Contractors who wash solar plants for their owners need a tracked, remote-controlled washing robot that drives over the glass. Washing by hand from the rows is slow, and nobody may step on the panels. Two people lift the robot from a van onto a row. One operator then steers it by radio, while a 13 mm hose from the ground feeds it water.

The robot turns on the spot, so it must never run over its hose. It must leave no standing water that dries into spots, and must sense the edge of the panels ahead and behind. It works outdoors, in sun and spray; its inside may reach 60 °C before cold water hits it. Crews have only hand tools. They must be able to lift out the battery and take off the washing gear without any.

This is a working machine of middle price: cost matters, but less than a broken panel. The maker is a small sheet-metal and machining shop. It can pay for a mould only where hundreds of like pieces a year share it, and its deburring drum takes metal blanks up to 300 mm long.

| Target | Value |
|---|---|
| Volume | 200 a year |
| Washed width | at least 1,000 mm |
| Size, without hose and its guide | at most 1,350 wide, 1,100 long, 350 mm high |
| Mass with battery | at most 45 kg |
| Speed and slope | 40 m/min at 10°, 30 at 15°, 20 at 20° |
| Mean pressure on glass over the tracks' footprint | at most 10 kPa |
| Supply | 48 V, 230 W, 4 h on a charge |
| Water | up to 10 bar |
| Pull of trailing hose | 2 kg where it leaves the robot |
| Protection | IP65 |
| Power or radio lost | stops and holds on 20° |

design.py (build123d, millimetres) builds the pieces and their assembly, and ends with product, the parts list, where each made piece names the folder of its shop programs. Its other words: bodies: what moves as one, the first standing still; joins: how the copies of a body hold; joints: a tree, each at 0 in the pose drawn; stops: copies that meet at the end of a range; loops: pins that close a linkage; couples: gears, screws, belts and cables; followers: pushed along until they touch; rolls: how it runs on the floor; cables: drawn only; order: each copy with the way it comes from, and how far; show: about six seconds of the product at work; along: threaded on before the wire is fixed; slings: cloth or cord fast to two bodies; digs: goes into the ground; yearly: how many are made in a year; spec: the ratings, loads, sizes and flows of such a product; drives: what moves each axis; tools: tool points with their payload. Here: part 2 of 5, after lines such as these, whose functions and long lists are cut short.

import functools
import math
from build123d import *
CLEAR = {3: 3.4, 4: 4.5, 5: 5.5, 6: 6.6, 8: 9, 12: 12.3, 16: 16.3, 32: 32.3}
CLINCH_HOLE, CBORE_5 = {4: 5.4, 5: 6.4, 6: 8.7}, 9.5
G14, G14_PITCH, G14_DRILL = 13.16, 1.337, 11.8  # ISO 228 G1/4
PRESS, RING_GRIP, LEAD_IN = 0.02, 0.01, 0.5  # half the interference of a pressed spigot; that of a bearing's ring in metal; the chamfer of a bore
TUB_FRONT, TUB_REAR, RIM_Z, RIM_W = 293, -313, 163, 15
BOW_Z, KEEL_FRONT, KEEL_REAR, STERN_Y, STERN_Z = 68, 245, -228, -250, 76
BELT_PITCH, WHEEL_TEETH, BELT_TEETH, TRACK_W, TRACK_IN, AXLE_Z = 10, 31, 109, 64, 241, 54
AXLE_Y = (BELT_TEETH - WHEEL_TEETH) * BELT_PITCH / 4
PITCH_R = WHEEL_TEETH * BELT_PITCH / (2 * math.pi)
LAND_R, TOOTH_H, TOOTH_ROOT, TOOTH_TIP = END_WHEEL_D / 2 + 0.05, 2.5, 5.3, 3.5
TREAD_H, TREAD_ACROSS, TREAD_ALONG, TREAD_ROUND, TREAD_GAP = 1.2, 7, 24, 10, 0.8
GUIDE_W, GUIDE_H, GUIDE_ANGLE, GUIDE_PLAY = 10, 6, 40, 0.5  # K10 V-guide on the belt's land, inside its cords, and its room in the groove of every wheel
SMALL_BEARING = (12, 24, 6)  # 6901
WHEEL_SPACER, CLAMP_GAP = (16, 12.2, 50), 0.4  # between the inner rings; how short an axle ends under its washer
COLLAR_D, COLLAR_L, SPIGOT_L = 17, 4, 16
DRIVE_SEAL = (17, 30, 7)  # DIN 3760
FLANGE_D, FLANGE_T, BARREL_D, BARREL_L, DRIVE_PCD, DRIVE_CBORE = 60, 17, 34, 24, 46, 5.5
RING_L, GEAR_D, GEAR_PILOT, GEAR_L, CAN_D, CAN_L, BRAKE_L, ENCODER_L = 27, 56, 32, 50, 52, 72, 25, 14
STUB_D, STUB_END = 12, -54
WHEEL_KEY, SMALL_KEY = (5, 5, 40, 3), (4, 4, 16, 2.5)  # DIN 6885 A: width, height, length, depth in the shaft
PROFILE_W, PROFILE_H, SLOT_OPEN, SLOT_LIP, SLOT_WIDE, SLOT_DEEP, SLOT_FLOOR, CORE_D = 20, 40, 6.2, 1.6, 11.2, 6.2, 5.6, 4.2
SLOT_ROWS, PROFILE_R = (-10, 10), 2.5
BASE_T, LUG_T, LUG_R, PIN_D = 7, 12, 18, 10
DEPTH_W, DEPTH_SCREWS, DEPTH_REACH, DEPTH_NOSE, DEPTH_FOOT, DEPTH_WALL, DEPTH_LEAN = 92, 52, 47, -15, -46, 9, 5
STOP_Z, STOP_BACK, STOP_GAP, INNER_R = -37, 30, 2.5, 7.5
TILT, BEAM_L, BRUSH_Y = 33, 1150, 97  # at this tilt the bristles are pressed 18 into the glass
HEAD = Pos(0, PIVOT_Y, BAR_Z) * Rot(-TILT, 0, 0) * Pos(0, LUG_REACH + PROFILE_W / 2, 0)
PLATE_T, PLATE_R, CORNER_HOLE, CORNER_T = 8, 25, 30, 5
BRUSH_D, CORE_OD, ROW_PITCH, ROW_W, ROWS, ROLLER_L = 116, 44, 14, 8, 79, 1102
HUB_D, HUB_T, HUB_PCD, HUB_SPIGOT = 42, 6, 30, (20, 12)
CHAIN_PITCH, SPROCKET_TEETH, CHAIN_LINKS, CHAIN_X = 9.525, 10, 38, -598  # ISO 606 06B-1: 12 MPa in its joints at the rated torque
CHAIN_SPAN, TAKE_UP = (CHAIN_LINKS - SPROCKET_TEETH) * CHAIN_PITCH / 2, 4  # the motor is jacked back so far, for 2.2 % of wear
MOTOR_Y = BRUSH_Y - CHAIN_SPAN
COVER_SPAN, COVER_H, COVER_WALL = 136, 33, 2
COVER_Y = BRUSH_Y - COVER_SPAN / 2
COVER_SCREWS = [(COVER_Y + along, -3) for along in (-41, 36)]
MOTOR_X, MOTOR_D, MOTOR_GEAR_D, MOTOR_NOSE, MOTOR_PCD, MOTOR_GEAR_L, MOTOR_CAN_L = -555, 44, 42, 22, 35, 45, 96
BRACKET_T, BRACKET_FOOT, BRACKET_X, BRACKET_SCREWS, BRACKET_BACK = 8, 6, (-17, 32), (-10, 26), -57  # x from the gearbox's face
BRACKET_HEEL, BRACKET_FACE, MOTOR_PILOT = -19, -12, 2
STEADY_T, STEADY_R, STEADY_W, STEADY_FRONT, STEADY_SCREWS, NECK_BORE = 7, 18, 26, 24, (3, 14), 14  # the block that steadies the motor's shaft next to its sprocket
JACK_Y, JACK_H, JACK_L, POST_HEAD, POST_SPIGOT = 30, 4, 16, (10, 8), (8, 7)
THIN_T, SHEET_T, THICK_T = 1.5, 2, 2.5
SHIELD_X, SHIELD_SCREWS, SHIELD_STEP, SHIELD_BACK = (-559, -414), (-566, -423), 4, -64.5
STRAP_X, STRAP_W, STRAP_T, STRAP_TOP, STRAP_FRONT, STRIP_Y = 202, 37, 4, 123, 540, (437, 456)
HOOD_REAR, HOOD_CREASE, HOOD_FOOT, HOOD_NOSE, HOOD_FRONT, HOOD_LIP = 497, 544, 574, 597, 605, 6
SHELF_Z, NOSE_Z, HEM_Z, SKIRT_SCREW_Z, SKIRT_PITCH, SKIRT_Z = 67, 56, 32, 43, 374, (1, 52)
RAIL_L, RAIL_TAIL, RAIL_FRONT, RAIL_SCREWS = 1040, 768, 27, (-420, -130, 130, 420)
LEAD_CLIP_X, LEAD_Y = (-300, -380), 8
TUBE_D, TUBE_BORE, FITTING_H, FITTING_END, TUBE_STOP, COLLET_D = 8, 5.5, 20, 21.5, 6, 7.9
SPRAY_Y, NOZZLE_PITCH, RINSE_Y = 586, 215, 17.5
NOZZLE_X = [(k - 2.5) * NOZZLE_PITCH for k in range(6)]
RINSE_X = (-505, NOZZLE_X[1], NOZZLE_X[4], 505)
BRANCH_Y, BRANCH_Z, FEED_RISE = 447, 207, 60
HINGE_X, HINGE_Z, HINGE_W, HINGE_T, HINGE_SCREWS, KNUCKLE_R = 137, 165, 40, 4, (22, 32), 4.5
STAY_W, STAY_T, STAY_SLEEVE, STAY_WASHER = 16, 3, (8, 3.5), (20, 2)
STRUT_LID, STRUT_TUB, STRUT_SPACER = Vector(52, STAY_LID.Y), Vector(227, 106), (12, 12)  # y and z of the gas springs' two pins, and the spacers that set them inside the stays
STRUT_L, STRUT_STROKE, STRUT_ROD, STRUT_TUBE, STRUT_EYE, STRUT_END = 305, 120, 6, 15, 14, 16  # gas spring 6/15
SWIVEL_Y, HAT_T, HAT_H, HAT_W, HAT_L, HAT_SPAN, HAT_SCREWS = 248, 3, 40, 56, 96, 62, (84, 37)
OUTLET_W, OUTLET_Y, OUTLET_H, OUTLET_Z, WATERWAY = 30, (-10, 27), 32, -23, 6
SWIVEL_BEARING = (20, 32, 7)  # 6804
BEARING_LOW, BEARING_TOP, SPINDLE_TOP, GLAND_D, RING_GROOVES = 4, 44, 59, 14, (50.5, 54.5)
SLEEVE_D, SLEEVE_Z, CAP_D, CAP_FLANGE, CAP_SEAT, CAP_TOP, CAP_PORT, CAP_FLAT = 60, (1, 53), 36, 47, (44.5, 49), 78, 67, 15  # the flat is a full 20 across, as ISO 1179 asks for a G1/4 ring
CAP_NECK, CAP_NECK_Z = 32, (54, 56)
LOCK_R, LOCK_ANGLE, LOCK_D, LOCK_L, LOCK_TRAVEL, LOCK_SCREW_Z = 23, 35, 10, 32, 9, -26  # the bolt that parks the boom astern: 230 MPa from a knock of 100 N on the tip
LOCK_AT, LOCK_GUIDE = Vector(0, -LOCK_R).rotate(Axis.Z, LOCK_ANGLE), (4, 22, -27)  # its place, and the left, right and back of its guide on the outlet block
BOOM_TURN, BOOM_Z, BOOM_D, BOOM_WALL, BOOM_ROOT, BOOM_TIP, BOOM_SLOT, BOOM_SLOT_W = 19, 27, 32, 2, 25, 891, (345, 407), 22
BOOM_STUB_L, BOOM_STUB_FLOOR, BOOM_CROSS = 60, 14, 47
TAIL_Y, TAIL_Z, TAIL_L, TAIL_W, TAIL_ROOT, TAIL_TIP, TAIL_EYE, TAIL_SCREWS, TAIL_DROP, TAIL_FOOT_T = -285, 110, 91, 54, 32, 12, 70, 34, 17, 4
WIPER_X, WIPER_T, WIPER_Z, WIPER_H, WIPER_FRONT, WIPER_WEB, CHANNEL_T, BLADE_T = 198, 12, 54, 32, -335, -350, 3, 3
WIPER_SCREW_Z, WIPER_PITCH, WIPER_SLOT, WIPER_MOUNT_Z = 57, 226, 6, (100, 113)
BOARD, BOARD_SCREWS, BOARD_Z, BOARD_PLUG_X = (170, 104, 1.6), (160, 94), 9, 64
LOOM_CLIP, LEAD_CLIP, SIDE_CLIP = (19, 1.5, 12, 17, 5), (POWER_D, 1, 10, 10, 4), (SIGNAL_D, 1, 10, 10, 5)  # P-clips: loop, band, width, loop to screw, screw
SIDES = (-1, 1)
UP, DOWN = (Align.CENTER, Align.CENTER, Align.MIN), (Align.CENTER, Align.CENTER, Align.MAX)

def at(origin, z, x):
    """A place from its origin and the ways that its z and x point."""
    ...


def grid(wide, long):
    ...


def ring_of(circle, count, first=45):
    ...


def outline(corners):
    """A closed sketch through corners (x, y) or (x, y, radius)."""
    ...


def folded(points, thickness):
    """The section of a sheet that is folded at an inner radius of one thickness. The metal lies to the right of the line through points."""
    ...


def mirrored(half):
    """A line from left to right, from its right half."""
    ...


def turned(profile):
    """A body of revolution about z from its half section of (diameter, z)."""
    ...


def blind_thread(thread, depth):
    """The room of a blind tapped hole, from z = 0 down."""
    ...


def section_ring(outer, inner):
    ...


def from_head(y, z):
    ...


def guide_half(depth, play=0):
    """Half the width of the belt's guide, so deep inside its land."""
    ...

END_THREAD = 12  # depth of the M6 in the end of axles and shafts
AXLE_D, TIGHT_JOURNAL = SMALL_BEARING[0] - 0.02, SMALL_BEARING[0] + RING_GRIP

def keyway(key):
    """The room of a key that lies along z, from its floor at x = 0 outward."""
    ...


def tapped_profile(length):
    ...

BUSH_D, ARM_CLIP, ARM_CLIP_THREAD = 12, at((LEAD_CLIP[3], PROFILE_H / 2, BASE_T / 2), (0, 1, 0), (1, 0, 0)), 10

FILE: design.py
def make_rear_sensor_foot():
    """It is welded into the channel's root; the sensor's socket stands in its middle."""
    inside = TAIL_W / 2 - SHEET_T
    with BuildPart() as foot:
        with BuildSketch():
            add(outline([(-inside, -TAIL_ROOT), (inside, -TAIL_ROOT), (inside, -SHEET_T, SHEET_T), (-inside, -SHEET_T, SHEET_T)]))
            with Locations((0, -TAIL_DROP)):
                Circle(10.25, mode=Mode.SUBTRACT)
                with GridLocations(TAIL_SCREWS, 0, 2, 1):
                    Circle(CLEAR[5] / 2, mode=Mode.SUBTRACT)
        extrude(amount=TAIL_FOOT_T, dir=(0, 0, 1))
    return foot.part


# ---------------------------------------------------------------- brush head

NUT_GATE_X, NUT_GATE_D, NUT_GATE_DEEP = 337, 11, 2
NUT_GATES = [(side * NUT_GATE_X, -PROFILE_W / 2, row) for side in SIDES for row in SLOT_ROWS]


def make_beam():
    with BuildPart() as beam:
        add(tapped_profile(BEAM_L))
        with Locations(*[at(gate, (0, -1, 0), (1, 0, 0)) for gate in NUT_GATES]):
            Hole(NUT_GATE_D / 2, NUT_GATE_DEEP)  # openings in the slots' lips, through which nuts go in
    return beam.part


PLATE_RELIEF, SINK_D, NOSE_SLOT = 20, 11.4, MOTOR_NOSE + 0.2
# Bore and depth of the bearing seats. The left bearing is tight on its shaft and floats in its plate; the right one is tight in its plate and slides off its shaft
PLATE_SEATS = {-1: (SMALL_BEARING[1] + 0.02, SMALL_BEARING[2] + 1), 1: (SMALL_BEARING[1] - RING_GRIP, SMALL_BEARING[2])}
CORNER_Y = PROFILE_W / 2 + CORNER_HOLE


def plate_outline(side):
    """Seen from outside, with the beam at the origin: on the right the brush lies toward +x, on the left toward -x."""
    with BuildSketch() as sketch:
        if side < 0:
            with Locations((-COVER_Y, 0)):
                SlotCenterToCenter(COVER_SPAN, 2 * PLATE_R)
        else:
            add(outline([(-PROFILE_W / 2, -PROFILE_H / 2, PROFILE_R), (PROFILE_W / 2, -PROFILE_H / 2), (CORNER_Y, -PLATE_R), (BRUSH_Y, -PLATE_R), (BRUSH_Y, PLATE_R), (CORNER_Y, PLATE_R),
                         (PROFILE_W / 2, PROFILE_H / 2), (-PROFILE_W / 2, PROFILE_H / 2, PROFILE_R)]))
            with Locations((BRUSH_Y, 0)):
                Circle(PLATE_R)
    return sketch.sketch


def plate_screws(side):
    return [(0, row) for row in SLOT_ROWS] + [(side * CORNER_Y, SLOT_ROWS[1])]


def end_plate(side):
    seat, wide = PLATE_SEATS[side]
    with BuildPart() as plate:
        extrude(plate_outline(side), amount=PLATE_T, dir=(0, 0, 1))
        with Locations((side * BRUSH_Y, 0)):
            add(turned([(0, 0), (seat + 0.6, 0), (seat, 0.3), (seat, wide), (PLATE_RELIEF, wide), (PLATE_RELIEF, PLATE_T), (0, PLATE_T)]), mode=Mode.SUBTRACT)
        with Locations(*[(x, y, PLATE_T) for x, y in plate_screws(side)]):
            CounterSinkHole(CLEAR[5] / 2, SINK_D / 2, counter_sink_angle=90)
        if side < 0:
            with BuildSketch():
                with Locations((TAKE_UP / 2 - MOTOR_Y, 0)):
                    SlotCenterToCenter(TAKE_UP, NOSE_SLOT)
            extrude(amount=PLATE_T, mode=Mode.SUBTRACT)
            with Locations(*[(-y, z) for y, z in COVER_SCREWS]):
                Hole(2)  # M4
            with Locations(*[(-y, 0) for y in STEADY_SCREWS]):
                Hole(2.5)  # M5
            with Locations((-JACK_Y, 0, PLATE_T)):
                CounterSinkHole(POST_SPIGOT[0] / 2, POST_SPIGOT[0] / 2 + 0.3, counter_sink_angle=90)
    return plate.part


def make_left_end_plate():
    return end_plate(-1)


def make_right_end_plate():
    return end_plate(1)


HUB_REACH = (BEAM_L - ROLLER_L) / 2
SPROCKET_Z = -CHAIN_X - ROLLER_L / 2
IDLE_END, DRIVEN_END, HUB_FIT = HUB_REACH + SMALL_BEARING[2], SPROCKET_Z + 5, HUB_SPIGOT[0] - 0.04
SPROCKET_KEY_Z = SPROCKET_Z - 5


def brush_shaft(end, journal=()):
    """Its flange lies on the roller's end at z = 0; journal: the corners of a tight seat next to its collar."""
    with BuildPart() as shaft:
        add(turned([(0, -HUB_SPIGOT[1]), (HUB_FIT - 1, -HUB_SPIGOT[1]), (HUB_FIT, 0.5 - HUB_SPIGOT[1]), (HUB_FIT, 0), (HUB_D, 0), (HUB_D, HUB_T - 0.5), (HUB_D - 1, HUB_T), (COLLAR_D, HUB_T),
                    (COLLAR_D, HUB_REACH), *(journal or [(AXLE_D, HUB_REACH)]), (AXLE_D, end - 0.5), (AXLE_D - 1, end), (0, end)]))
        with Locations(*ring_of(HUB_PCD, 3, 60)):
            Hole(CLEAR[5] / 2)
    return shaft.part


def make_driven_brush_shaft():
    with BuildPart() as shaft:
        add(brush_shaft(DRIVEN_END, [(TIGHT_JOURNAL, HUB_REACH), (TIGHT_JOURNAL, IDLE_END), (AXLE_D, IDLE_END + 0.5)]))
        with Locations((SMALL_BEARING[0] / 2 - SMALL_KEY[3], 0, SPROCKET_KEY_Z)):
            add(keyway(SMALL_KEY), mode=Mode.SUBTRACT)
    return shaft.part


def make_idle_brush_shaft():
    """To change the roller, the right plate comes off it, and the roller off the driven shaft's flange; the drive stays."""
    with BuildPart() as shaft:
        add(brush_shaft(IDLE_END - CLAMP_GAP))
        with Locations((0, 0, IDLE_END - CLAMP_GAP)):
            add(blind_thread(6, END_THREAD), mode=Mode.SUBTRACT)
    return shaft.part


COVER_SEAT, COVER_BOSS, COVER_HOLES = 6, 11, [(COVER_Y - y, z) for y, z in COVER_SCREWS]
WEAR_STRIP = (110, 0.8, 16)  # under the chain's slack run, which has 2 % of its span to sag in


def make_chain_cover():
    """It stands on the left end plate at z = 0, and its lip laps over the plate's edge."""
    with BuildPart() as cover:
        with BuildSketch():
            SlotCenterToCenter(COVER_SPAN, 2 * PLATE_R)
        extrude(amount=COVER_H)
        fillet(cover.edges().group_by(Axis.Z)[-1], 1.5)
        with BuildSketch(Plane.XY.offset(-1.5)):
            SlotCenterToCenter(COVER_SPAN, 2 * PLATE_R + 3)
        extrude(amount=9)
        with BuildSketch():
            SlotCenterToCenter(COVER_SPAN, 2 * PLATE_R + 0.6)
        extrude(amount=-1.5, mode=Mode.SUBTRACT)
        with BuildSketch():
            SlotCenterToCenter(COVER_SPAN, 2 * (PLATE_R - COVER_WALL))
            with Locations(*COVER_HOLES):
                Circle(COVER_BOSS / 2, mode=Mode.SUBTRACT)
        extrude(amount=COVER_H - COVER_WALL, mode=Mode.SUBTRACT)
        with Locations(*[(x, y, COVER_H) for x, y in COVER_HOLES]):
            CounterBoreHole(CLEAR[4] / 2, 4, COVER_H - COVER_SEAT)
    return cover.part


def make_wear_strip():
    with BuildPart() as strip:
        Box(*WEAR_STRIP, align=(Align.CENTER, Align.MIN, Align.CENTER))
    return strip.part


BRACKET_UNDER, BRACKET_BORE, BRACKET_CBORE = -PROFILE_H / 2 - BRACKET_FOOT, MOTOR_NOSE, (8, 4.4)
BRACKET_HOLES = [(-BRACKET_T, MOTOR_Y + y, z) for y, z in ring_of(MOTOR_PCD, 4)]
BRACKET_R = 3.2


def bracket_outline(inner):
    front, half = PROFILE_W / 2, PROFILE_H / 2
    return outline([(front, BRACKET_UNDER), (front, -half), (BRACKET_FACE, -half, inner), (BRACKET_FACE, half, 3), (BRACKET_BACK, half, 8), (BRACKET_BACK, BRACKET_UNDER, 8)])


def make_motor_bracket():
    """Its foot slides under the beam, and leads the motor's heat into it. Its bore centres the gearbox on the neck of the bearing block, which takes the chain's pull."""
    front, half = PROFILE_W / 2, PROFILE_H / 2
    foot = outline([(front, BRACKET_UNDER), (front, -half), (BRACKET_HEEL, -half), (BRACKET_HEEL, BRACKET_UNDER)])
    with BuildPart() as bracket:
        extrude(Plane.YZ * bracket_outline(BRACKET_R), amount=BRACKET_T, dir=(-1, 0, 0))
        extrude(Plane.YZ.offset(BRACKET_X[0]) * foot, amount=BRACKET_X[1] - BRACKET_X[0], dir=(1, 0, 0))
        with Locations(at((-BRACKET_T, MOTOR_Y, 0), (-1, 0, 0), (0, 1, 0))):
            CounterSinkHole(BRACKET_BORE / 2, BRACKET_BORE / 2 + LEAD_IN, counter_sink_angle=90)
        for place in BRACKET_HOLES:
            with Locations(at(place, (1, 0, 0), (0, 1, 0))):
                Cylinder(CLEAR[4] / 2, BRACKET_T, align=UP, mode=Mode.SUBTRACT)
                Cylinder(BRACKET_CBORE[0] / 2, BRACKET_CBORE[1], align=UP, mode=Mode.SUBTRACT)
        with BuildSketch(Plane.XY.offset(BRACKET_UNDER)):
            with Locations(*[(x, TAKE_UP / 2) for x in BRACKET_SCREWS]):
                SlotCenterToCenter(TAKE_UP, CLEAR[5], rotation=90)
        extrude(amount=BRACKET_FOOT, mode=Mode.SUBTRACT)
    return bracket.part


NECK_D, NECK_L, STEADY_SEAT = MOTOR_NOSE - 0.03, MOTOR_X + BEAM_L / 2 + PLATE_T - MOTOR_PILOT - 1, STEADY_T - SMALL_BEARING[2]
# Middle, length and width of the slot for its two screws, and of the window for the cover's boss
STEADY_SLOTS = [((MOTOR_Y - (sum(STEADY_SCREWS) + TAKE_UP) / 2, 0), STEADY_SCREWS[1] - STEADY_SCREWS[0] + TAKE_UP + CLEAR[5], CLEAR[5]),
                ((MOTOR_Y - COVER_SCREWS[0][0] - TAKE_UP / 2, COVER_SCREWS[0][1]), COVER_BOSS + 0.8 + TAKE_UP, COVER_BOSS + 0.8)]


def make_bearing_block():
    """It is clamped on the left end plate at z = 0, with the brush toward -x, and is jacked back in the line of the chain. Its bearing carries the motor's shaft 11 from the sprocket's teeth:
    420 N at the rated torque and 1010 in a jam, of which the gearbox feels 95 and 230. Its neck runs in the plate's slot, and with the bracket's foot bears the motor's torque."""
    front, seat = MOTOR_Y - STEADY_FRONT, SMALL_BEARING[1] - RING_GRIP
    with BuildPart() as block:
        with BuildSketch() as plan:
            add(outline([(front, -STEADY_W / 2, 3), (0, -STEADY_W / 2), (0, STEADY_W / 2), (front, STEADY_W / 2, 3)]))
            Circle(STEADY_R)
            fillet([v for v in plan.vertices() if abs(v.center().length - STEADY_R) < 0.01 and v.X < 0], INNER_R)
            for middle, long, wide in STEADY_SLOTS:
                with Locations(middle):
                    SlotOverall(long, wide, mode=Mode.SUBTRACT)
        extrude(amount=STEADY_T)
        Cylinder(NECK_D / 2, NECK_L, align=DOWN)
        chamfer(block.edges().sort_by(Axis.Z)[0], LEAD_IN)
        add(turned([(0, -NECK_L), (NECK_BORE, -NECK_L), (NECK_BORE, 0), (PLATE_RELIEF, 0), (PLATE_RELIEF, STEADY_SEAT), (seat, STEADY_SEAT), (seat, STEADY_T - 0.3), (seat + 0.6, STEADY_T), (0, STEADY_T)]),
            mode=Mode.SUBTRACT)
    return block.part


def make_jack_post():
    """It is pressed into the left end plate at z = 0; the jack screw passes through it along x."""
    (head, high), spigot, long = POST_HEAD, POST_SPIGOT[0] + PRESS, POST_SPIGOT[1]
    with BuildPart() as post:
        add(turned([(0, -long), (spigot - 1, -long), (spigot, 0.5 - long), (spigot, 0), (head, 0), (head, high - 0.5), (head - 1, high), (0, high)]))
        with Locations(at((0, 0, JACK_H), (1, 0, 0), (0, 1, 0))):
            Hole(2)  # M4
    return post.part


def make_motor_cover():
    top, half = PROFILE_H / 2 + THIN_T, PROFILE_W / 2
    line = [(SHIELD_BACK, -24), (SHIELD_BACK, top + SHIELD_STEP), (-half - 7, top + SHIELD_STEP), (-half, top), (half - 1, top)]
    with BuildPart() as cover:
        extrude(Plane.YZ.offset(SHIELD_X[0]) * folded(line, THIN_T), amount=SHIELD_X[1] - SHIELD_X[0], dir=(1, 0, 0))
        with BuildSketch(Plane.XY.offset(top)):
            with Locations((SHIELD_SCREWS[0] + 3, 1)):
                RectangleRounded(20, 16, 2)  # ear for the outer screw
        extrude(amount=-THIN_T)
        with Locations(*[(x, 0, top) for x in SHIELD_SCREWS]):
            Hole(CLEAR[5] / 2, THIN_T)
    return cover.part


def make_rinse_rail():
    """A strip under the beam that carries the four rear nozzles."""
    back, notch = -PROFILE_W / 2, DEPTH_W / 2 + 2
    rear = mirrored([(notch, back + 1), (notch, back - 3), (RAIL_TAIL / 2, back - 3), (RAIL_TAIL / 2, back), (RAIL_L / 2, back)])
    with BuildPart() as rail:
        extrude(outline(rear + [(RAIL_L / 2, RAIL_FRONT, 4), (-RAIL_L / 2, RAIL_FRONT, 4)]), amount=THICK_T, dir=(0, 0, 1))
        with Locations(*[(x, 0) for x in RAIL_SCREWS]):
            Hole(CLEAR[5] / 2)
        with Locations(*[(x, RINSE_Y) for x in RINSE_X]):
            Hole(5)
        with Locations(*[(x, LEAD_Y + LEAD_CLIP[3]) for x in LEAD_CLIP_X]):
            Hole(CLEAR[4] / 2)  # clips of the brush's lead
    return rail.part


def make_hood_carrier():
    """Two straps that rise from the back of the beam and reach under the hood, and the strip between them."""
    foot = from_head(-PROFILE_W / 2 - STRAP_T, -PROFILE_H / 2)
    knee = (foot[0] + (STRAP_TOP - foot[1]) * math.tan(math.radians(TILT)), STRAP_TOP)
    with BuildPart() as carrier:
        for side in SIDES:
            extrude(Plane.YZ.offset(side * STRAP_X) * folded([foot, knee, (STRAP_FRONT, STRAP_TOP)], STRAP_T), amount=STRAP_W / 2, both=True)
        with Locations((0, sum(STRIP_Y) / 2, STRAP_TOP)):
            Box(2 * STRAP_X, STRIP_Y[1] - STRIP_Y[0], STRAP_T, align=DOWN)
        with Locations((0, BRANCH_Y)):
            Hole(5)
        with Locations(*[HEAD * at((side * STRAP_X, -PROFILE_W / 2, row), (0, 1, 0), (1, 0, 0)) for side in SIDES for row in SLOT_ROWS]):
            Hole(CLEAR[5] / 2, STRAP_T)
    return carrier.part


SKIRT_SCREWS = [((k - 1.5) * SKIRT_PITCH, SKIRT_SCREW_Z) for k in range(4)]


def make_hood():
    top = STRAP_TOP + THIN_T
    line = [(HOOD_REAR + 1, top + HOOD_LIP), (HOOD_REAR + 1 + HOOD_LIP, top), (HOOD_CREASE, top), (HOOD_FOOT, SHELF_Z), (HOOD_NOSE, SHELF_Z), (HOOD_FRONT, NOSE_Z), (HOOD_FRONT, HEM_Z)]
    with BuildPart() as hood:
        extrude(Plane.YZ * folded(line, THIN_T), amount=BEAM_L / 2, both=True)
        with Locations(*[(x, SPRAY_Y, SHELF_Z) for x in NOZZLE_X]):
            Hole(5, THIN_T)
        with Locations(*[at((x, HOOD_FRONT, z), (0, 1, 0), (1, 0, 0)) for x, z in SKIRT_SCREWS]):
            Hole(CLEAR[4] / 2, THIN_T)
    return hood.part


def long_strip(low, high, thickness, screws, slots=()):
    """A strip as long as the beam; its y is the product's z."""
    with BuildPart() as strip:
        with BuildSketch():
            with Locations((0, (low + high) / 2)):
                RectangleRounded(BEAM_L, high - low, 1)
            with Locations(*screws):
                Circle(CLEAR[4] / 2, mode=Mode.SUBTRACT)
            for place in slots:
                with Locations(place):
                    SlotCenterToCenter(WIPER_SLOT, CLEAR[6], rotation=90, mode=Mode.SUBTRACT)
        extrude(amount=thickness)
    return strip.part


def make_skirt():
    return long_strip(*SKIRT_Z, SHEET_T, SKIRT_SCREWS)


def make_skirt_strip():
    return long_strip(HEM_Z + 2, SKIRT_Z[1], SHEET_T, SKIRT_SCREWS)


def spray_tube(span):
    """Polyamide tube between two fittings that stand span apart."""
    with BuildPart() as tube:
        extrude(Plane.YZ * section_ring(TUBE_D, TUBE_BORE), amount=span / 2 - TUBE_STOP, both=True)
    return tube.part


def make_short_spray_tube():
    return spray_tube(NOZZLE_PITCH / 2)


def make_long_spray_tube():
    return spray_tube(NOZZLE_PITCH)


def make_inner_rinse_tube():
    return spray_tube(RINSE_X[2])


def make_outer_rinse_tube():
    return spray_tube(RINSE_X[3] - RINSE_X[2])


# ---------------------------------------------------------------- squeegee

BLADE_SCREWS = [((k - 2.5) * WIPER_PITCH, WIPER_SCREW_Z) for k in range(6)]
KNOB_PLACES = [(side * WIPER_X, WIPER_Z) for side in SIDES]
WIPER_TOP, TONGUE_Y = WIPER_Z + WIPER_H / 2, WIPER_WEB + CHANNEL_T
MOUNT_THREAD, KNOB_THREAD = 9, 15


def make_squeegee_bracket():
    """Its x is the product's y, its y the product's z. Its tongue lies in the rail, with room to set the blade's height."""
    top, tongue = WIPER_MOUNT_Z[1] + 7, 7
    with BuildPart() as bracket:
        extrude(outline([(TUB_REAR, top), (WIPER_FRONT + 6, top), (WIPER_FRONT + 0.5, top - 14), (WIPER_FRONT + 0.5, WIPER_Z + tongue, 1), (TONGUE_Y, WIPER_Z + tongue), (TONGUE_Y, WIPER_Z - tongue),
                         (TUB_REAR - 10, WIPER_Z - tongue, 5), (TUB_REAR, STERN_Z)]), amount=WIPER_T, dir=(0, 0, 1))
        with Locations(*[at((TUB_REAR, z, WIPER_T / 2), (1, 0, 0), (0, 1, 0)) for z in WIPER_MOUNT_Z]):
            add(blind_thread(5, MOUNT_THREAD), mode=Mode.SUBTRACT)
        with Locations(at((TONGUE_Y, WIPER_Z, WIPER_T / 2), (-1, 0, 0), (0, 1, 0))):
            add(blind_thread(6, KNOB_THREAD), mode=Mode.SUBTRACT)
    return bracket.part


def make_squeegee_rail():
    low = WIPER_TOP - WIPER_H
    with BuildPart() as rail:
        extrude(Plane.YZ * folded([(WIPER_FRONT, low), (WIPER_WEB, low), (WIPER_WEB, WIPER_TOP), (WIPER_FRONT, WIPER_TOP)], CHANNEL_T), amount=BEAM_L / 2, both=True)
        with BuildSketch(Plane.XZ.offset(-WIPER_WEB)):
            with Locations(*BLADE_SCREWS):
                Circle(CLEAR[4] / 2)
            with Locations(*KNOB_PLACES):
                SlotCenterToCenter(WIPER_SLOT, CLEAR[6], rotation=90)
        extrude(amount=-CHANNEL_T, mode=Mode.SUBTRACT)
    return rail.part


def make_blade():
    # it is drawn straight, just on the glass; for work the slots let it down by 3 more, so that it trails bent
    return long_strip(0, WIPER_TOP - 2, BLADE_T, BLADE_SCREWS, KNOB_PLACES)


def make_blade_strip():
    return long_strip(WIPER_TOP - WIPER_H + 2, WIPER_TOP - 2, SHEET_T, BLADE_SCREWS, KNOB_PLACES)


# ---------------------------------------------------------------- swivel and boom

# The 10 x 2 O-ring is slid over the thread on a thimble, into the spindle's neck; the pocket takes it by a 30 degree lead-in, and squeezes it by a fifth
SPINDLE_PILOT, SPINDLE_BACKING, PORT_POCKET, PORT_MOUTH = (16, 0.4 - HAT_T), (13.1, -4.4), (13.2, 4.2), 14.4

def make_swivel_hat():
    line = mirrored([(HAT_SPAN / 2, 0), (HAT_SPAN / 2, HAT_T - HAT_H), (HAT_L / 2, HAT_T - HAT_H)])
    with BuildPart() as hat:
        extrude(Plane.XZ * folded(line, HAT_T), amount=HAT_W / 2, both=True)
        fillet([e for e in hat.edges().filter_by(Axis.Z) if abs(e.center().X) > HAT_L / 2 - 1], 3)
        Hole(SPINDLE_PILOT[0] / 2 + 0.15)
        with Locations(LOCK_AT):
            Hole(LOCK_D / 2)  # it takes the shear of the parking bolt
        with Locations(*grid(*HAT_SCREWS)):
            Hole(CLEAR[5] / 2)
    return hat.part


OUTLET_THREAD, OUTLET_WELL, PORT_THREAD, PORT_WELL = 19, 25, 9, 13
LOCK_SLOT, LOCK_SLOT_Z = 4.4, LOCK_SCREW_Z + HAT_T + LOCK_TRAVEL / 2


def make_outlet_block():
    """It hangs under the hat from z = 0, is the spindle's nut, and guides the parking bolt. It is brass, as all that the water wets is brass, stainless or plastic."""
    half, (rear, front), (left, right, back) = OUTLET_W / 2, OUTLET_Y, LOCK_GUIDE
    with BuildPart() as block:
        extrude(outline([(-half, front), (-half, rear), (left, rear, INNER_R), (left, back, 2), (right, back, 2), (right, rear, 2), (half, rear + right - half, INNER_R), (half, front)]),
                amount=OUTLET_H, dir=(0, 0, -1))
        with Locations(LOCK_AT - (0, 0, OUTLET_H)):
            Hole(LOCK_D / 2)
            Cone(LOCK_D / 2 + LEAD_IN, LOCK_D / 2, LEAD_IN, align=UP, mode=Mode.SUBTRACT)
        with BuildSketch(Plane.XZ.offset(-back)):
            with Locations((LOCK_AT.X, LOCK_SLOT_Z)):
                SlotOverall(LOCK_TRAVEL + 4, LOCK_SLOT, rotation=90)  # its ends stop the bolt's thumb screw
        extrude(amount=back - LOCK_AT.Y, mode=Mode.SUBTRACT)
        CounterSinkHole(PORT_POCKET[0] / 2, PORT_MOUTH / 2, PORT_POCKET[1], counter_sink_angle=60)
        Hole(6, OUTLET_THREAD)  # M12 x 1.5
        Hole(5.25, OUTLET_WELL)
        with Locations(at((0, OUTLET_Y[1], OUTLET_Z + HAT_T), (0, 1, 0), (1, 0, 0))):
            Hole(G14 / 2, PORT_THREAD)  # G1/4
            Hole(G14_DRILL / 2, PORT_WELL)
            Hole(WATERWAY / 2, OUTLET_Y[1])
    return block.part


LOCK_FIT = LOCK_D - 0.04


def make_boom_lock_pin():
    """Drawn back, with its nose at z = 0, which leaves the boom free. Its thumb screw is its handle, and clamps it up or down."""
    with BuildPart() as bolt:
        add(turned([(0, -LOCK_L), (LOCK_FIT - 1, -LOCK_L), (LOCK_FIT, 0.5 - LOCK_L), (LOCK_FIT, -0.8), (LOCK_FIT - 1.6, 0), (0, 0)]))
        with Locations(at((0, 0, LOCK_SCREW_Z), (0, 1, 0), (1, 0, 0))):
            Hole(2)  # M4
    return bolt.part


SPINDLE_FOOT, SPINDLE_RELIEF, SPINDLE_FLANGE, SPINDLE_FLATS, SPINDLE_SHOULDER, SPINDLE_NECK = -HAT_T - 16, (10, -7), (28, 3), 24, 23, 47.5
SPINDLE_D, GLAND_FIT, CLIP_20, RING_GROOVE = SWIVEL_BEARING[0] + RING_GRIP, GLAND_D - 0.1, (19, 1.3), (10.7, 2.5)  # DIN 471 groove; groove for a 10 x 2 O-ring


def make_spindle():
    grooves = [p for z in RING_GROOVES for p in ((GLAND_FIT, z), (RING_GROOVE[0], z), (RING_GROOVE[0], z + RING_GROOVE[1]), (GLAND_FIT, z + RING_GROOVE[1]))]
    with BuildPart() as spindle:
        add(turned([(WATERWAY, SPINDLE_FOOT), (10, SPINDLE_FOOT), (12, SPINDLE_FOOT + 1), (12, SPINDLE_RELIEF[1]), SPINDLE_RELIEF, (SPINDLE_RELIEF[0], SPINDLE_BACKING[1]),
                    SPINDLE_BACKING, (SPINDLE_BACKING[0], SPINDLE_PILOT[1]), SPINDLE_PILOT, (SPINDLE_PILOT[0], 0), (SPINDLE_FLANGE[0], 0), SPINDLE_FLANGE,
                    (SPINDLE_SHOULDER, SPINDLE_FLANGE[1]), (SPINDLE_SHOULDER, BEARING_LOW), (SPINDLE_D, BEARING_LOW), (SPINDLE_D, BEARING_TOP), (CLIP_20[0], BEARING_TOP),
                    (CLIP_20[0], BEARING_TOP + CLIP_20[1]), (SPINDLE_D, BEARING_TOP + CLIP_20[1]), (SPINDLE_D, SPINDLE_NECK - 0.5), (SPINDLE_D - 1, SPINDLE_NECK), (GLAND_FIT, SPINDLE_NECK),
                    *grooves, (GLAND_FIT, SPINDLE_TOP - 0.5), (GLAND_FIT - 1, SPINDLE_TOP), (WATERWAY, SPINDLE_TOP)]))
        with Locations(*[(side * (SPINDLE_FLATS / 2 + 2), 0) for side in SIDES]):
            Box(4, SPINDLE_FLANGE[0], SPINDLE_FLANGE[1], align=UP, mode=Mode.SUBTRACT)  # spanner flats
    return spindle.part


SLEEVE_RELIEF, SNAP_GROOVE, BOOM_SOCKET = 29, (49.5, 1.85), BOOM_D + 2  # groove as DIN 472; the socket clears the boom, which its stub alone guides
LOCK_HOLE, LOCK_SOCKET = (LOCK_D + 0.2, LOCK_TRAVEL - SLEEVE_Z[0] + 0.5), Vector(LOCK_R, 0, SLEEVE_Z[0]).rotate(Axis.Z, LOCK_ANGLE)


def make_swivel_sleeve():
    low, top, seat, wide = *SLEEVE_Z, SWIVEL_BEARING[1] - RING_GRIP, SWIVEL_BEARING[2]
    with BuildPart() as sleeve:
        add(turned([(seat + 1, low), (SLEEVE_D - 1, low), (SLEEVE_D, low + 0.5), (SLEEVE_D, top - 1), (SLEEVE_D - 2, top), (CAP_FLANGE, top), (CAP_FLANGE, CAP_SEAT[1] + SNAP_GROOVE[1]),
                    (SNAP_GROOVE[0], CAP_SEAT[1] + SNAP_GROOVE[1]), (SNAP_GROOVE[0], CAP_SEAT[1]), (CAP_FLANGE, CAP_SEAT[1]), (CAP_FLANGE, CAP_SEAT[0]), (seat + 1, CAP_SEAT[0]), (seat, BEARING_TOP),
                    (seat, BEARING_TOP - wide), (SLEEVE_RELIEF, BEARING_TOP - wide), (SLEEVE_RELIEF, BEARING_LOW + wide), (seat, BEARING_LOW + wide), (seat, low + 0.5)]))
        with Locations(at((SLEEVE_D / 2, 0, BOOM_Z), (1, 0, 0), (0, 1, 0))):
            Hole(BOOM_SOCKET / 2, SLEEVE_D / 2 - BOOM_ROOT)
            Hole(4, SLEEVE_D / 2)  # M8
        with Locations(at(LOCK_SOCKET, (0, 0, -1), (1, 0, 0))):
            CounterSinkHole(LOCK_HOLE[0] / 2, LOCK_HOLE[0] / 2 + LEAD_IN, LOCK_HOLE[1], counter_sink_angle=90)  # for the parking bolt
    return sleeve.part


CAP_RECESS, CAP_WELL, CAP_FIT, CAP_SPOT = (29, 48.5), 73, CAP_FLANGE + 2 * PRESS, 20


def make_swivel_cap():
    """It turns with the boom, and seals on the spindle's two O-rings."""
    with BuildPart() as cap:
        add(turned([(CAP_RECESS[0], CAP_SEAT[0]), (CAP_FIT - 1, CAP_SEAT[0]), (CAP_FIT, CAP_SEAT[0] + 0.5), (CAP_FIT, CAP_SEAT[1]), (CAP_D, CAP_SEAT[1]),
                    (CAP_D, CAP_NECK_Z[0]), (CAP_NECK, CAP_NECK_Z[0]), (CAP_NECK, CAP_NECK_Z[1]), (CAP_D, CAP_NECK_Z[1]), (CAP_D, CAP_TOP - 1), (CAP_D - 2, CAP_TOP),
                    (0, CAP_TOP), (0, CAP_WELL), (GLAND_D, CAP_WELL), (GLAND_D, CAP_RECESS[1] + 1), (GLAND_D + 1, CAP_RECESS[1]), CAP_RECESS]))
        with Locations(at((CAP_D / 2, 0, CAP_PORT), (1, 0, 0), (0, 1, 0))):
            Hole(CAP_SPOT / 2, CAP_D / 2 - CAP_FLAT)
            Hole(G14 / 2, CAP_D / 2)  # G1/4
    return cap.part


BOOM_STUB_D, BOOM_STUB_BORE = BOOM_D - 2 * BOOM_WALL - 0.2, 14


def make_boom_stub():
    with BuildPart() as stub:
        add(turned([(CLEAR[8], 0), (BOOM_STUB_D, 0), (BOOM_STUB_D, BOOM_STUB_L - 1), (BOOM_STUB_D - 2, BOOM_STUB_L), (BOOM_STUB_BORE, BOOM_STUB_L), (BOOM_STUB_BORE, BOOM_STUB_FLOOR), (CLEAR[8], BOOM_STUB_FLOOR)]))
        with Locations(at((0, 0, BOOM_CROSS), (1, 0, 0), (0, 1, 0))):
            Hole(CLEAR[5] / 2)
    return stub.part


def make_boom():
    """x runs out from the swivel's axis."""
    with BuildPart() as boom:
        extrude(Plane.YZ.offset(BOOM_ROOT) * section_ring(BOOM_D, BOOM_D - 2 * BOOM_WALL), amount=BOOM_TIP - BOOM_ROOT)
        with BuildSketch():
            with Locations((sum(BOOM_SLOT) / 2, 0)):
                SlotOverall(BOOM_SLOT[1] - BOOM_SLOT[0], BOOM_SLOT_W)
        extrude(amount=BOOM_D, mode=Mode.SUBTRACT)
        with Locations((BOOM_ROOT + BOOM_CROSS, 0)):
            Hole(CLEAR[5] / 2)
    return boom.part


def make_control_board():
    with BuildPart() as board:
        with BuildSketch():
            Rectangle(*BOARD[:2])
            with Locations(*grid(*BOARD_SCREWS)):
                Circle(1.6, mode=Mode.SUBTRACT)
        extrude(amount=BOARD[2])
    return board.part


# ---------------------------------------------------------------- standard parts

CAP_HEAD = {3: (5.5, 2.5), 4: (7, 3), 5: (8.5, 4), 6: (10, 5), 8: (13, 6)}  # head, key
BUTTON_HEAD = {4: (7.6, 2.5), 5: (9.5, 3), 6: (10.5, 4)}
NUT = {3: (5.5, 2.4, 4), 4: (7, 3.2, 5), 5: (8, 4.7, 6.2), 6: (10, 5.2, 7)}  # across flats, height, height with the insert
CLINCH = {4: (7.9, 2), 5: (8.7, 2), 6: (11, 4)}


def hexagon(flats, low, high):
    with BuildPart() as prism:
        with BuildSketch(Plane.XY.offset(low)):
            RegularPolygon(flats / 2, 6, major_radius=False)
        extrude(amount=high - low)
    return prism.part


def sleeve_of(outer, inner, low, high):
    return turned([(inner, low), (outer, low), (outer, high), (inner, high)])


@functools.cache
def standard(name):
    """A screw, nut, washer or stud from its designation."""
    kind, size = name.split()
    d, length = (*map(float, size.lstrip("M").split("x")), 0)[:2]
    shank = [(0, -length), (0.78 * d, -length), (d, 0.6 - length)]
    with BuildPart() as part:
        if kind == "ISO4762":
            add(turned(shank + [(d, 0), (CAP_HEAD[d][0], 0), (CAP_HEAD[d][0], 0.9 * d), (CAP_HEAD[d][0] - 0.2 * d, d), (0, d)]))
            add(hexagon(CAP_HEAD[d][1], 0.45 * d, d), mode=Mode.SUBTRACT)
        elif kind == "ISO7380":
            head, high = BUTTON_HEAD[d][0], 0.55 * d
            with BuildSketch(Plane.XZ):
                with BuildLine():
                    Polyline((0.38 * d, high), (0, high), *[(a / 2, z) for a, z in shank], (d / 2, 0), (head / 2, 0), (head / 2, 0.08 * d))
                    RadiusArc((head / 2, 0.08 * d), (0.38 * d, high), -0.9 * d)
                make_face()
            revolve(axis=Axis.Z)
            add(hexagon(BUTTON_HEAD[d][1], 0.2 * d, d), mode=Mode.SUBTRACT)
        elif kind == "ISO10642":
            add(turned(shank + [(d, -0.62 * d), (2.24 * d, 0), (0, 0)]))
            add(hexagon(0.6 * d, -0.4 * d, 0), mode=Mode.SUBTRACT)
        elif kind in ("ISO7045", "TAPPING"):
            tip = shank if kind == "ISO7045" else [(0, -length), (0.6, -length), (d, 2.3 - length)]
            add(turned(tip + [(d, 0), (5.5, 0), (5.5, 1.3), (3.5, 2.4), (0, 2.4)]))
            with Locations(Pos(0, 0, 2.4), Location((0, 0, 2.4), 90)):
                Box(2.8, 0.7, 2.6, mode=Mode.SUBTRACT)
        elif kind == "ISO4017":
            add(turned(shank + [(d, 0), (0, 0)]))
            add(hexagon(NUT[d][0], 0, {4: 2.8, 5: 3.5, 6: 4}[d]))
        elif kind == "ISO4026":
            add(turned(shank + [(d, 0), (0, 0)]))
            add(hexagon(d / 2, -0.47 * d, 0), mode=Mode.SUBTRACT)
        elif kind in ("ISO4032", "ISO10511"):
            add(hexagon(NUT[d][0], 0, NUT[d][1]))
            if kind == "ISO10511":
                Cylinder(0.47 * NUT[d][0], NUT[d][2], align=UP)
            Hole(d / 2)
        elif kind == "ISO4035":
            add(hexagon(NUT[d][0], 0, d / 2))
            Hole(d / 2)
        elif kind == "ISO7089":
            add(sleeve_of(2 * d, *{5: (5.3, 0, 1), 6: (6.4, 0, 1.6)}[d]))
        elif kind == "CLINCH":
            add(turned([(d, -0.9), (CLINCH_HOLE[d], -0.9), (CLINCH_HOLE[d], 0), (CLINCH[d][0], 0), CLINCH[d], (d, CLINCH[d][1])]))
        elif kind == "STUD":
            add(turned([(0, 0), (d, 0), (d, length - 0.4), (d - 0.8, length), (0, length)]))
    return part.part


def inner_ring(bore, outside, wide):
    return sleeve_of(bore + 0.32 * (outside - bore), bore, 0, wide)


def outer_ring(bore, outside, wide):
    """With its balls and its two seals, which lie 0.3 below the faces."""
    gap, rim = bore + 0.32 * (outside - bore) + 0.2, bore + 0.72 * (outside - bore)
    return turned([(gap, 0.3), (rim, 0.3), (rim, 0), (outside, 0), (outside, wide), (rim, wide), (rim, wide - 0.3), (gap, wide - 0.3)])


BLIND_NUT = (10, 8)  # its height, and the depth of its thread


def make_blind_nut():
    """A clinch nut whose closed end keeps the tub tight when its screw is slackened."""
    return turned([(6, -0.9), (CLINCH_HOLE[6], -0.9), (CLINCH_HOLE[6], 0), (CLINCH[6][0], 0), (CLINCH[6][0], 2.5), (8, 3.5), (8, BLIND_NUT[0]), (0, BLIND_NUT[0]), (0, BLIND_NUT[1]), (6, BLIND_NUT[1])])


def make_hub_washer():
    return sleeve_of(18, 6.4, 0, 1.6)


def make_shaft_seal():
    """Its open side is up, toward the water; its rubber case is 0.2 over its bore."""
    shaft, outside, wide = DRIVE_SEAL[0], DRIVE_SEAL[1] + 0.2, DRIVE_SEAL[2]
    return turned([(outside, wide), (outside, 0), (shaft + 2, 0), (shaft, 4), (shaft, wide - 1.5), (shaft + 2, wide), (shaft + 4, wide), (shaft + 4, 1.5), (outside - 3, 1.5), (outside - 3, wide)])


def circlip(groove, thickness, wide, lug):
    with BuildPart() as clip:
        with BuildSketch():
            Circle(groove / 2 + wide)
            with Locations((0, -groove / 2 - lug / 2 + 0.5)):
                RectangleRounded(3 * lug, lug + 1, 1)
            Circle(groove / 2, mode=Mode.SUBTRACT)
            Rectangle(3.3, groove, align=(Align.CENTER, Align.MAX), mode=Mode.SUBTRACT)
        extrude(amount=thickness)
    return clip.part


def make_cap_ring():
    with BuildPart() as ring:
        add(sleeve_of(SNAP_GROOVE[0], CAP_FLANGE - 4, 0, 1.7))
        Box(CAP_FLANGE, 12, 2, align=(Align.MIN, Align.CENTER, Align.MIN), mode=Mode.SUBTRACT)
    return ring.part


def make_slot_nut():
    """Its shoulders bear under the slot's lips at z = 0; the slot runs along x."""
    with BuildPart() as nut:
        extrude(Plane.YZ * outline(mirrored([(4, -3.1), (5, -2.1), (5, 0), (2.9, 0), (2.9, 1.3)][::-1])), amount=2.9, both=True)
        Hole(2.5)
    return nut.part


SLOT_COVER_X = (213, 263)


def make_slot_cover():
    """It snaps under the lips of a slot that runs along x, and keeps a lead in it."""
    mouth = SLOT_OPEN / 2
    half = [(mouth, 0), (mouth, -SLOT_LIP), (mouth + 0.35, -SLOT_LIP), (mouth - 0.2, -3.4), (mouth - 0.8, -3.4), (mouth - 0.8, -0.8)]
    with BuildPart() as cover:
        extrude(Plane.YZ * outline(mirrored(half)), amount=(SLOT_COVER_X[1] - SLOT_COVER_X[0]) / 2, both=True)
    return cover.part


PEG_L, PEG_FLATS = 6, 1.6


def make_end_cap():
    """Its round peg places it. The other is flat, and grips its core hole only from side to side, so the holes' distance may stray by 0.3."""
    with BuildPart() as cap:
        with BuildSketch():
            RectangleRounded(PROFILE_W, PROFILE_H, PROFILE_R)
        extrude(amount=2)
        for row, wide in zip(SLOT_ROWS, (PROFILE_W, PEG_FLATS)):
            with BuildSketch():
                with Locations((0, row)):
                    Circle(CORE_D / 2 + PRESS)
                    Rectangle(PROFILE_W, wide, mode=Mode.INTERSECT)
            extrude(amount=-PEG_L)
    return cap.part


def make_corner_bracket():
    """One leg lies along -x on the beam, the other along y on the end plate."""
    leg, web = CORNER_HOLE + 10, CORNER_HOLE - 7
    with BuildPart() as bracket:
        extrude(outline([(0, 0), (0, leg), (-CORNER_T, leg), (-CORNER_T, web), (-web, CORNER_T), (-leg, CORNER_T), (-leg, 0)]), amount=9.5, both=True)
        extrude(outline([(-CORNER_T, CORNER_T), (-CORNER_T, web), (-web, CORNER_T)]), amount=7, both=True, mode=Mode.SUBTRACT)
        with Locations(at((-CORNER_HOLE, 0, 0), (0, 1, 0), (1, 0, 0)), at((0, CORNER_HOLE, 0), (1, 0, 0), (0, 1, 0))):
            Cylinder(CLEAR[5] / 2, 2 * CORNER_T, mode=Mode.SUBTRACT)
    return bracket.part


# ---------------------------------------------------------------- belts, motors, chain, roller

def on_belt(run, radius):
    """The point that lies run along the pitch line, from the top of the wheel at -x, at that radius from the wheels' axes."""
    straight, turn = 2 * AXLE_Y, math.pi * PITCH_R
    half, run = divmod(run, straight + turn)
    angle = max(run - straight, 0) / PITCH_R
    x, y = min(run, straight) - AXLE_Y + radius * math.sin(angle), radius * math.cos(angle)
    return (-x, -y) if half % 2 else (x, y)


def make_track_belt():
    flank = ((-TOOTH_ROOT / 2, LAND_R), (-TOOTH_TIP / 2, LAND_R - TOOTH_H), (TOOTH_TIP / 2, LAND_R - TOOTH_H), (TOOTH_ROOT / 2, LAND_R))
    with BuildPart() as belt:
        with BuildSketch():
            SlotCenterToCenter(2 * AXLE_Y, 2 * (AXLE_Z - TREAD_H))
            Polygon(*[on_belt(k * BELT_PITCH + run, radius) for k in range(BELT_TEETH) for run, radius in flank], align=None, mode=Mode.SUBTRACT)
        extrude(amount=TRACK_W / 2, both=True)
        guide = outline([(LAND_R - depth, side * guide_half(depth)) for side in SIDES for depth in (-0.3, GUIDE_H)[::side]])
        for side in SIDES:
            section = Plane((side * AXLE_Y, 0, 0), x_dir=(0, side, 0), z_dir=(side, 0, 0)) * guide
            extrude(section, amount=2 * AXLE_Y, dir=(-side, 0, 0))
            revolve(section, Axis((side * AXLE_Y, 0, 0), (0, 0, -1)), 180)
    return belt.part


def make_track_tread():
    """The diamond pads that are vulcanised onto the belt's back."""
    across, along, back = TRACK_W / TREAD_ACROSS, 2 * AXLE_Y / TREAD_ALONG, AXLE_Z - TREAD_H
    wide, long = across / 2 - TREAD_GAP * 0.6, along / 2 - TREAD_GAP
    diamond = Plane.XZ * outline([(-long, 0), (0, -wide), (long, 0), (0, wide)])
    post = Solid.extrude(diamond.face(), (0, 2 * AXLE_Z, 0))
    flat = (post & Pos(0, back + TREAD_H / 2) * Box(along, TREAD_H, across)).solid()
    bent = (post & sleeve_of(2 * AXLE_Z, 2 * back, -across, across)).solid()
    rows = [(flat, Pos(k * along / 2 - AXLE_Y, 0)) for k in range(2 * TREAD_ALONG + 1)]
    rows += [(bent, Pos(AXLE_Y, 0) * Rot(0, 0, -90 * k / TREAD_ROUND)) for k in range(1, 2 * TREAD_ROUND)]
    pads = [pad.moved(Rot(0, 0, half) * place * Pos(0, 0, (n + (k % 2 + 1) / 2) * across - TRACK_W / 2))
            for half in (0, 180) for k, (pad, place) in enumerate(rows) for n in range(TREAD_ACROSS - k % 2)]
    return Part(Compound(pads).wrapped)


OUTPUT_D, OUTPUT_L = 22, 26


def make_track_gearbox():
    with BuildPart() as gearbox:
        add(turned([(0, -GEAR_L), (GEAR_D, -GEAR_L), (GEAR_D, -0.5), (GEAR_D - 1, 0), (GEAR_PILOT - 0.04, 0), (GEAR_PILOT - 0.04, 3), (OUTPUT_D + 0.1, 3), (OUTPUT_D + 0.1, -OUTPUT_L), (0, -OUTPUT_L)]))
        with Locations(*ring_of(DRIVE_PCD, 4)):
            Hole(2.5, 12)
    return gearbox.part


def make_track_output():
    """The gearbox's hollow output shaft, with its keyway."""
    with BuildPart() as output:
        add(sleeve_of(OUTPUT_D, STUB_D, 0.1 - OUTPUT_L, 3))
        Box(STUB_D / 2 + 1.8, SMALL_KEY[0], 3 * OUTPUT_L, align=(Align.MIN, Align.CENTER, Align.CENTER), mode=Mode.SUBTRACT)
    return output.part


CAN_END = -GEAR_L - CAN_L


def make_track_motor():
    return turned([(0, -GEAR_L), (CAN_D, -GEAR_L), (CAN_D, CAN_END + 1), (CAN_D - 2, CAN_END), (0, CAN_END)])


def make_track_brake():
    return turned([(0, CAN_END), (46, CAN_END), (46, CAN_END - 5), (40, CAN_END - 5), (40, CAN_END - 9), (46, CAN_END - 9), (46, CAN_END - BRAKE_L), (0, CAN_END - BRAKE_L)])


def make_track_encoder():
    top = CAN_END - BRAKE_L
    with BuildPart() as encoder:
        add(turned([(0, top), (42, top), (42, top - ENCODER_L + 2), (38, top - ENCODER_L), (0, top - ENCODER_L)]))
        with Locations((22, 0, top - ENCODER_L / 2)):
            Box(12, 20, 10)  # keyed plug for motor, brake and encoder
    return encoder.part


SPROCKET_HUB, SPROCKET_SCREW_Z, SPROCKET_T = (20, -14), -10, 5.3
MOTOR_SHAFT_END, MOTOR_KEY_Z = MOTOR_X - CHAIN_X - SPROCKET_HUB[1], MOTOR_X - CHAIN_X + 5  # this sprocket has its hub outward, and its teeth next to the bearing


def make_brush_gearbox():
    with BuildPart() as gearbox:
        add(turned([(0, -MOTOR_GEAR_L), (MOTOR_GEAR_D, -MOTOR_GEAR_L), (MOTOR_GEAR_D, 0), (NECK_D, 0), (NECK_D, MOTOR_PILOT), (STUB_D + 0.1, MOTOR_PILOT), (STUB_D + 0.1, -10), (0, -10)]))
        with Locations(*ring_of(MOTOR_PCD, 4)):
            Hole(2, 10)
    return gearbox.part


def make_brush_motor():
    end = -MOTOR_GEAR_L - MOTOR_CAN_L
    with BuildPart() as motor:
        add(turned([(0, -MOTOR_GEAR_L), (MOTOR_D, -MOTOR_GEAR_L), (MOTOR_D, end + 1), (MOTOR_D - 2, end), (14, end), (14, end - 2), (0, end - 2)]))
        with Locations(*[(x, y, end) for x, y in ring_of(MOTOR_PCD, 4)]):
            Cylinder(2.7, 2, align=DOWN)  # the heads of the end cap's screws
    return motor.part


def make_brush_motor_shaft():
    with BuildPart() as shaft:
        add(turned([(0, -9.9), (AXLE_D, -9.9), (AXLE_D, MOTOR_SHAFT_END - 0.5), (AXLE_D - 1, MOTOR_SHAFT_END), (0, MOTOR_SHAFT_END)]))
        with Locations((STUB_D / 2 - SMALL_KEY[3], 0, MOTOR_KEY_Z)):
            add(keyway(SMALL_KEY), mode=Mode.SUBTRACT)
    return shaft.part


SPROCKET_R = CHAIN_PITCH / 2 / math.sin(math.pi / SPROCKET_TEETH)
CHAIN_ROLLER, CHAIN_PIN, CHAIN_PLATE = (6.35, 5.72), (3.28, 13.5), 8.2


def make_sprocket():
    """Its teeth lie about z = 0, with a gap toward +x; its keyway is toward +x too."""
    with BuildPart() as sprocket:
        with BuildSketch():
            Circle(SPROCKET_R + 1.6)
            with PolarLocations(SPROCKET_R, SPROCKET_TEETH):
                Circle(CHAIN_ROLLER[0] / 2 + 0.05, mode=Mode.SUBTRACT)
                Polygon((-1.3, -2.9), (3, -4.9), (3, 4.9), (-1.3, 2.9), align=None, mode=Mode.SUBTRACT)
        extrude(amount=SPROCKET_T / 2, both=True)
        Cylinder(SPROCKET_HUB[0] / 2, -SPROCKET_HUB[1], align=DOWN)
        Hole(TIGHT_JOURNAL / 2)
        Box(STUB_D / 2 + 1.8, SMALL_KEY[0], 40, align=(Align.MIN, Align.CENTER, Align.CENTER), mode=Mode.SUBTRACT)
        with Locations(at((0, 0, SPROCKET_SCREW_Z), (-1, 0, 0), (0, 1, 0))):
            Cylinder(2, SPROCKET_HUB[0], align=UP, mode=Mode.SUBTRACT)
    return sprocket.part


def chain_links():
    """The place of each link, round sprockets at the origin and at CHAIN_SPAN along x."""
    run, half = round(CHAIN_SPAN / CHAIN_PITCH), SPROCKET_TEETH // 2
    pins = [Vector(k * CHAIN_PITCH, SPROCKET_R) for k in range(run)] + [Vector(CHAIN_SPAN, 0) + Vector(0, SPROCKET_R).rotate(Axis.Z, -180 * k / half) for k in range(half)]
    pins += [Vector(CHAIN_SPAN, 0) - pin for pin in pins]
    return [Location((a + b) / 2, (0, 0, math.degrees(math.atan2(b.Y - a.Y, b.X - a.X)))) for a, b in zip(pins, pins[1:] + pins[:1])]


def make_chain():
    def link(inside, thick, pin, pin_l):
        with BuildPart() as part:
            with BuildSketch(Plane.XY.offset(inside / 2), Plane.XY.offset(-inside / 2 - thick)):
                SlotCenterToCenter(CHAIN_PITCH, CHAIN_PLATE)
            extrude(amount=thick)
            with GridLocations(CHAIN_PITCH, 0, 2, 1):
                Cylinder(pin / 2, pin_l)
                if pin > CHAIN_PIN[0]:
                    Hole(CHAIN_PIN[0] / 2 + 0.04)
        return part.part.solid()
    kinds = link(CHAIN_ROLLER[1], 1.3, *CHAIN_ROLLER), link(8.6, 1.05, *CHAIN_PIN)
    return Part(Compound([kinds[k % 2].moved(place) for k, place in enumerate(chain_links())]).wrapped)


def make_roller_core():
    """A tube with a tapped plug in each end."""
    plug = ROLLER_L / 2 - 20
    with BuildPart() as core:
        add(turned([(CORE_OD - 4, 0), (CORE_OD, 0), (CORE_OD, ROLLER_L / 2), (HUB_SPIGOT[0], ROLLER_L / 2), (HUB_SPIGOT[0], plug), (CORE_OD - 4, plug)]))
        with Locations(*[(x, y, ROLLER_L / 2) for x, y in ring_of(HUB_PCD, 3, 60)]):
            Hole(2.5, 14)
        mirror(about=Plane.XY)
    return core.part


BRUSH_AXIS = from_head(BRUSH_Y, 0)


def make_bristles():
    """x points up."""
    # the brush is round; each row of tufts is drawn as a ring, flat where the glass presses it
    with BuildPart() as row:
        add(turned([(CORE_OD, -ROW_W / 2 + 1), (BRUSH_D, -ROW_W / 2), (BRUSH_D, ROW_W / 2), (CORE_OD, ROW_W / 2 - 1)]))
        split(bisect_by=Plane.YZ.offset(-BRUSH_AXIS[1]))
    return Part(Compound([row.part.solid().moved(Pos(0, 0, (k - (ROWS - 1) / 2) * ROW_PITCH)) for k in range(ROWS)]).wrapped)


# ---------------------------------------------------------------- hardware

PIN_OUT, PIN_TRAVEL, PIN_NOSE, PIN_BACK = 8, 8, LUG_T, 20


def make_pivot_bush():
    return turned([(PIN_D + 0.06, 1), (18, 1), (18, 0), (BUSH_D + PRESS, 0), (BUSH_D + PRESS, -11), (PIN_D + 0.06, -11)])


def make_spring_pin_body():
    with BuildPart() as body:
        add(turned([(0, -PIN_NOSE), (14.5, -PIN_NOSE), (16, 0.8 - PIN_NOSE), (16, 0), (14, 0), (14, PIN_BACK - 1), (12, PIN_BACK), (0, PIN_BACK)]))
        add(hexagon(19, 0, 7))
        add(turned([(0, -PIN_NOSE), (PIN_D + 0.06, -PIN_NOSE), (PIN_D + 0.06, 13), (5.1, 13), (5.1, PIN_BACK), (0, PIN_BACK)]), mode=Mode.SUBTRACT)
    return body.part


def make_spring_pin():
    tip = -PIN_NOSE - PIN_OUT
    with BuildPart() as pin:
        add(turned([(0, tip), (PIN_D - 1.6, tip), (PIN_D, tip + 0.8), (PIN_D, 13 - PIN_TRAVEL), (5, 13 - PIN_TRAVEL), (5, PIN_BACK), (7, PIN_BACK), (7, PIN_BACK + 6), (0, PIN_BACK + 6)]))
        with Locations(Location((0, 0, PIN_BACK + 15.5), (90, 0, 0))):
            Torus(12.5, 0.8)
    return pin.part


def make_lock_screw():
    """DIN 464 M4 x 10."""
    with BuildPart() as screw:
        add(turned([(0, -10), (3.2, -10), (4, -9.6), (4, 0), (8, 0), (8, 6), (15.2, 6), (16, 6.4), (16, 9.1), (15.2, 9.5), (0, 9.5)]))
        with PolarLocations(8, 46):
            Box(0.6, 0.6, 20, rotation=(0, 0, 45), mode=Mode.SUBTRACT)
    return screw.part


STRUT_SHUT, STRUT_BODY = (STRUT_TUB - STRUT_LID).length, STRUT_STROKE + 30
ALONG_X, AGAINST_X = at((0, 0, 0), (1, 0, 0), (0, 1, 0)), at((0, 0, 0), (-1, 0, 0), (0, 1, 0))


def strut_half(profile):
    """A flat eye about the origin, as thick as a stay, on a round body that lies along x."""
    with BuildPart() as half:
        with BuildSketch():
            Circle(STRUT_EYE / 2)
            Rectangle(STRUT_END, STRUT_ROD, align=(Align.MIN, Align.CENTER))
            Circle(STAY_SLEEVE[0] / 2 + 0.1, mode=Mode.SUBTRACT)
        extrude(amount=STAY_T / 2, both=True)
        with Locations(ALONG_X):
            add(turned(profile))
    return half.part


def make_gas_spring():
    end, bore = STRUT_END + STRUT_BODY, STRUT_ROD + 0.2
    groove = [(STRUT_TUBE, end - 10), (STRUT_TUBE - 1.2, end - 9), (STRUT_TUBE, end - 8)]
    return strut_half([(0, STRUT_END - 1), (STRUT_TUBE - 4, STRUT_END - 1), (STRUT_TUBE, STRUT_END + 1), *groove, (STRUT_TUBE, end - 1), (STRUT_TUBE - 2, end), (bore, end), (bore, STRUT_END + 6), (0, STRUT_END + 6)])


def make_gas_spring_rod():
    tip = STRUT_L - STRUT_STROKE - STRUT_END - 8
    return strut_half([(0, STRUT_END - 3), (10, STRUT_END - 3), (10, STRUT_END), (STRUT_ROD, STRUT_END), (STRUT_ROD, tip), (0, tip)])


HINGE_REACH = HINGE_SCREWS[1] / 2 + 6


def hinge_leaf(way):
    """x runs along the pin and y out of the wall; the leaf reaches up (1) or down (-1)."""
    middle = HINGE_W / 4 - 0.1
    with BuildPart() as leaf:
        with BuildSketch(Plane.XZ):
            with Locations((0, way * (HINGE_REACH + KNUCKLE_R + 0.5) / 2)):
                RectangleRounded(HINGE_W, HINGE_REACH - KNUCKLE_R - 0.5, 2)
            with Locations(*[(side * HINGE_SCREWS[0] / 2, way * HINGE_SCREWS[1] / 2) for side in SIDES]):
                Circle(CLEAR[4] / 2, mode=Mode.SUBTRACT)
        extrude(amount=-HINGE_T)
        with BuildSketch(Plane.YZ, mode=Mode.PRIVATE) as knuckle:
            with Locations((KNUCKLE_R, 0)):
                Circle(KNUCKLE_R)
            Polygon((0, 0), (HINGE_T, 0), (HINGE_T, way * 8), (0, way * 8), align=None)
        for x, half in [(0, middle)] if way > 0 else [(side * (HINGE_W / 2 + middle + 0.2) / 2, (HINGE_W / 2 - middle - 0.2) / 2) for side in SIDES]:
            extrude(Pos(x, 0, 0) * knuckle.sketch, amount=half, both=True)
        with Locations(at((0, KNUCKLE_R, 0), (1, 0, 0), (0, 1, 0))):
            Cylinder(2 if way < 0 else 2.02, HINGE_W, mode=Mode.ADD if way < 0 else Mode.SUBTRACT)
    return leaf.part
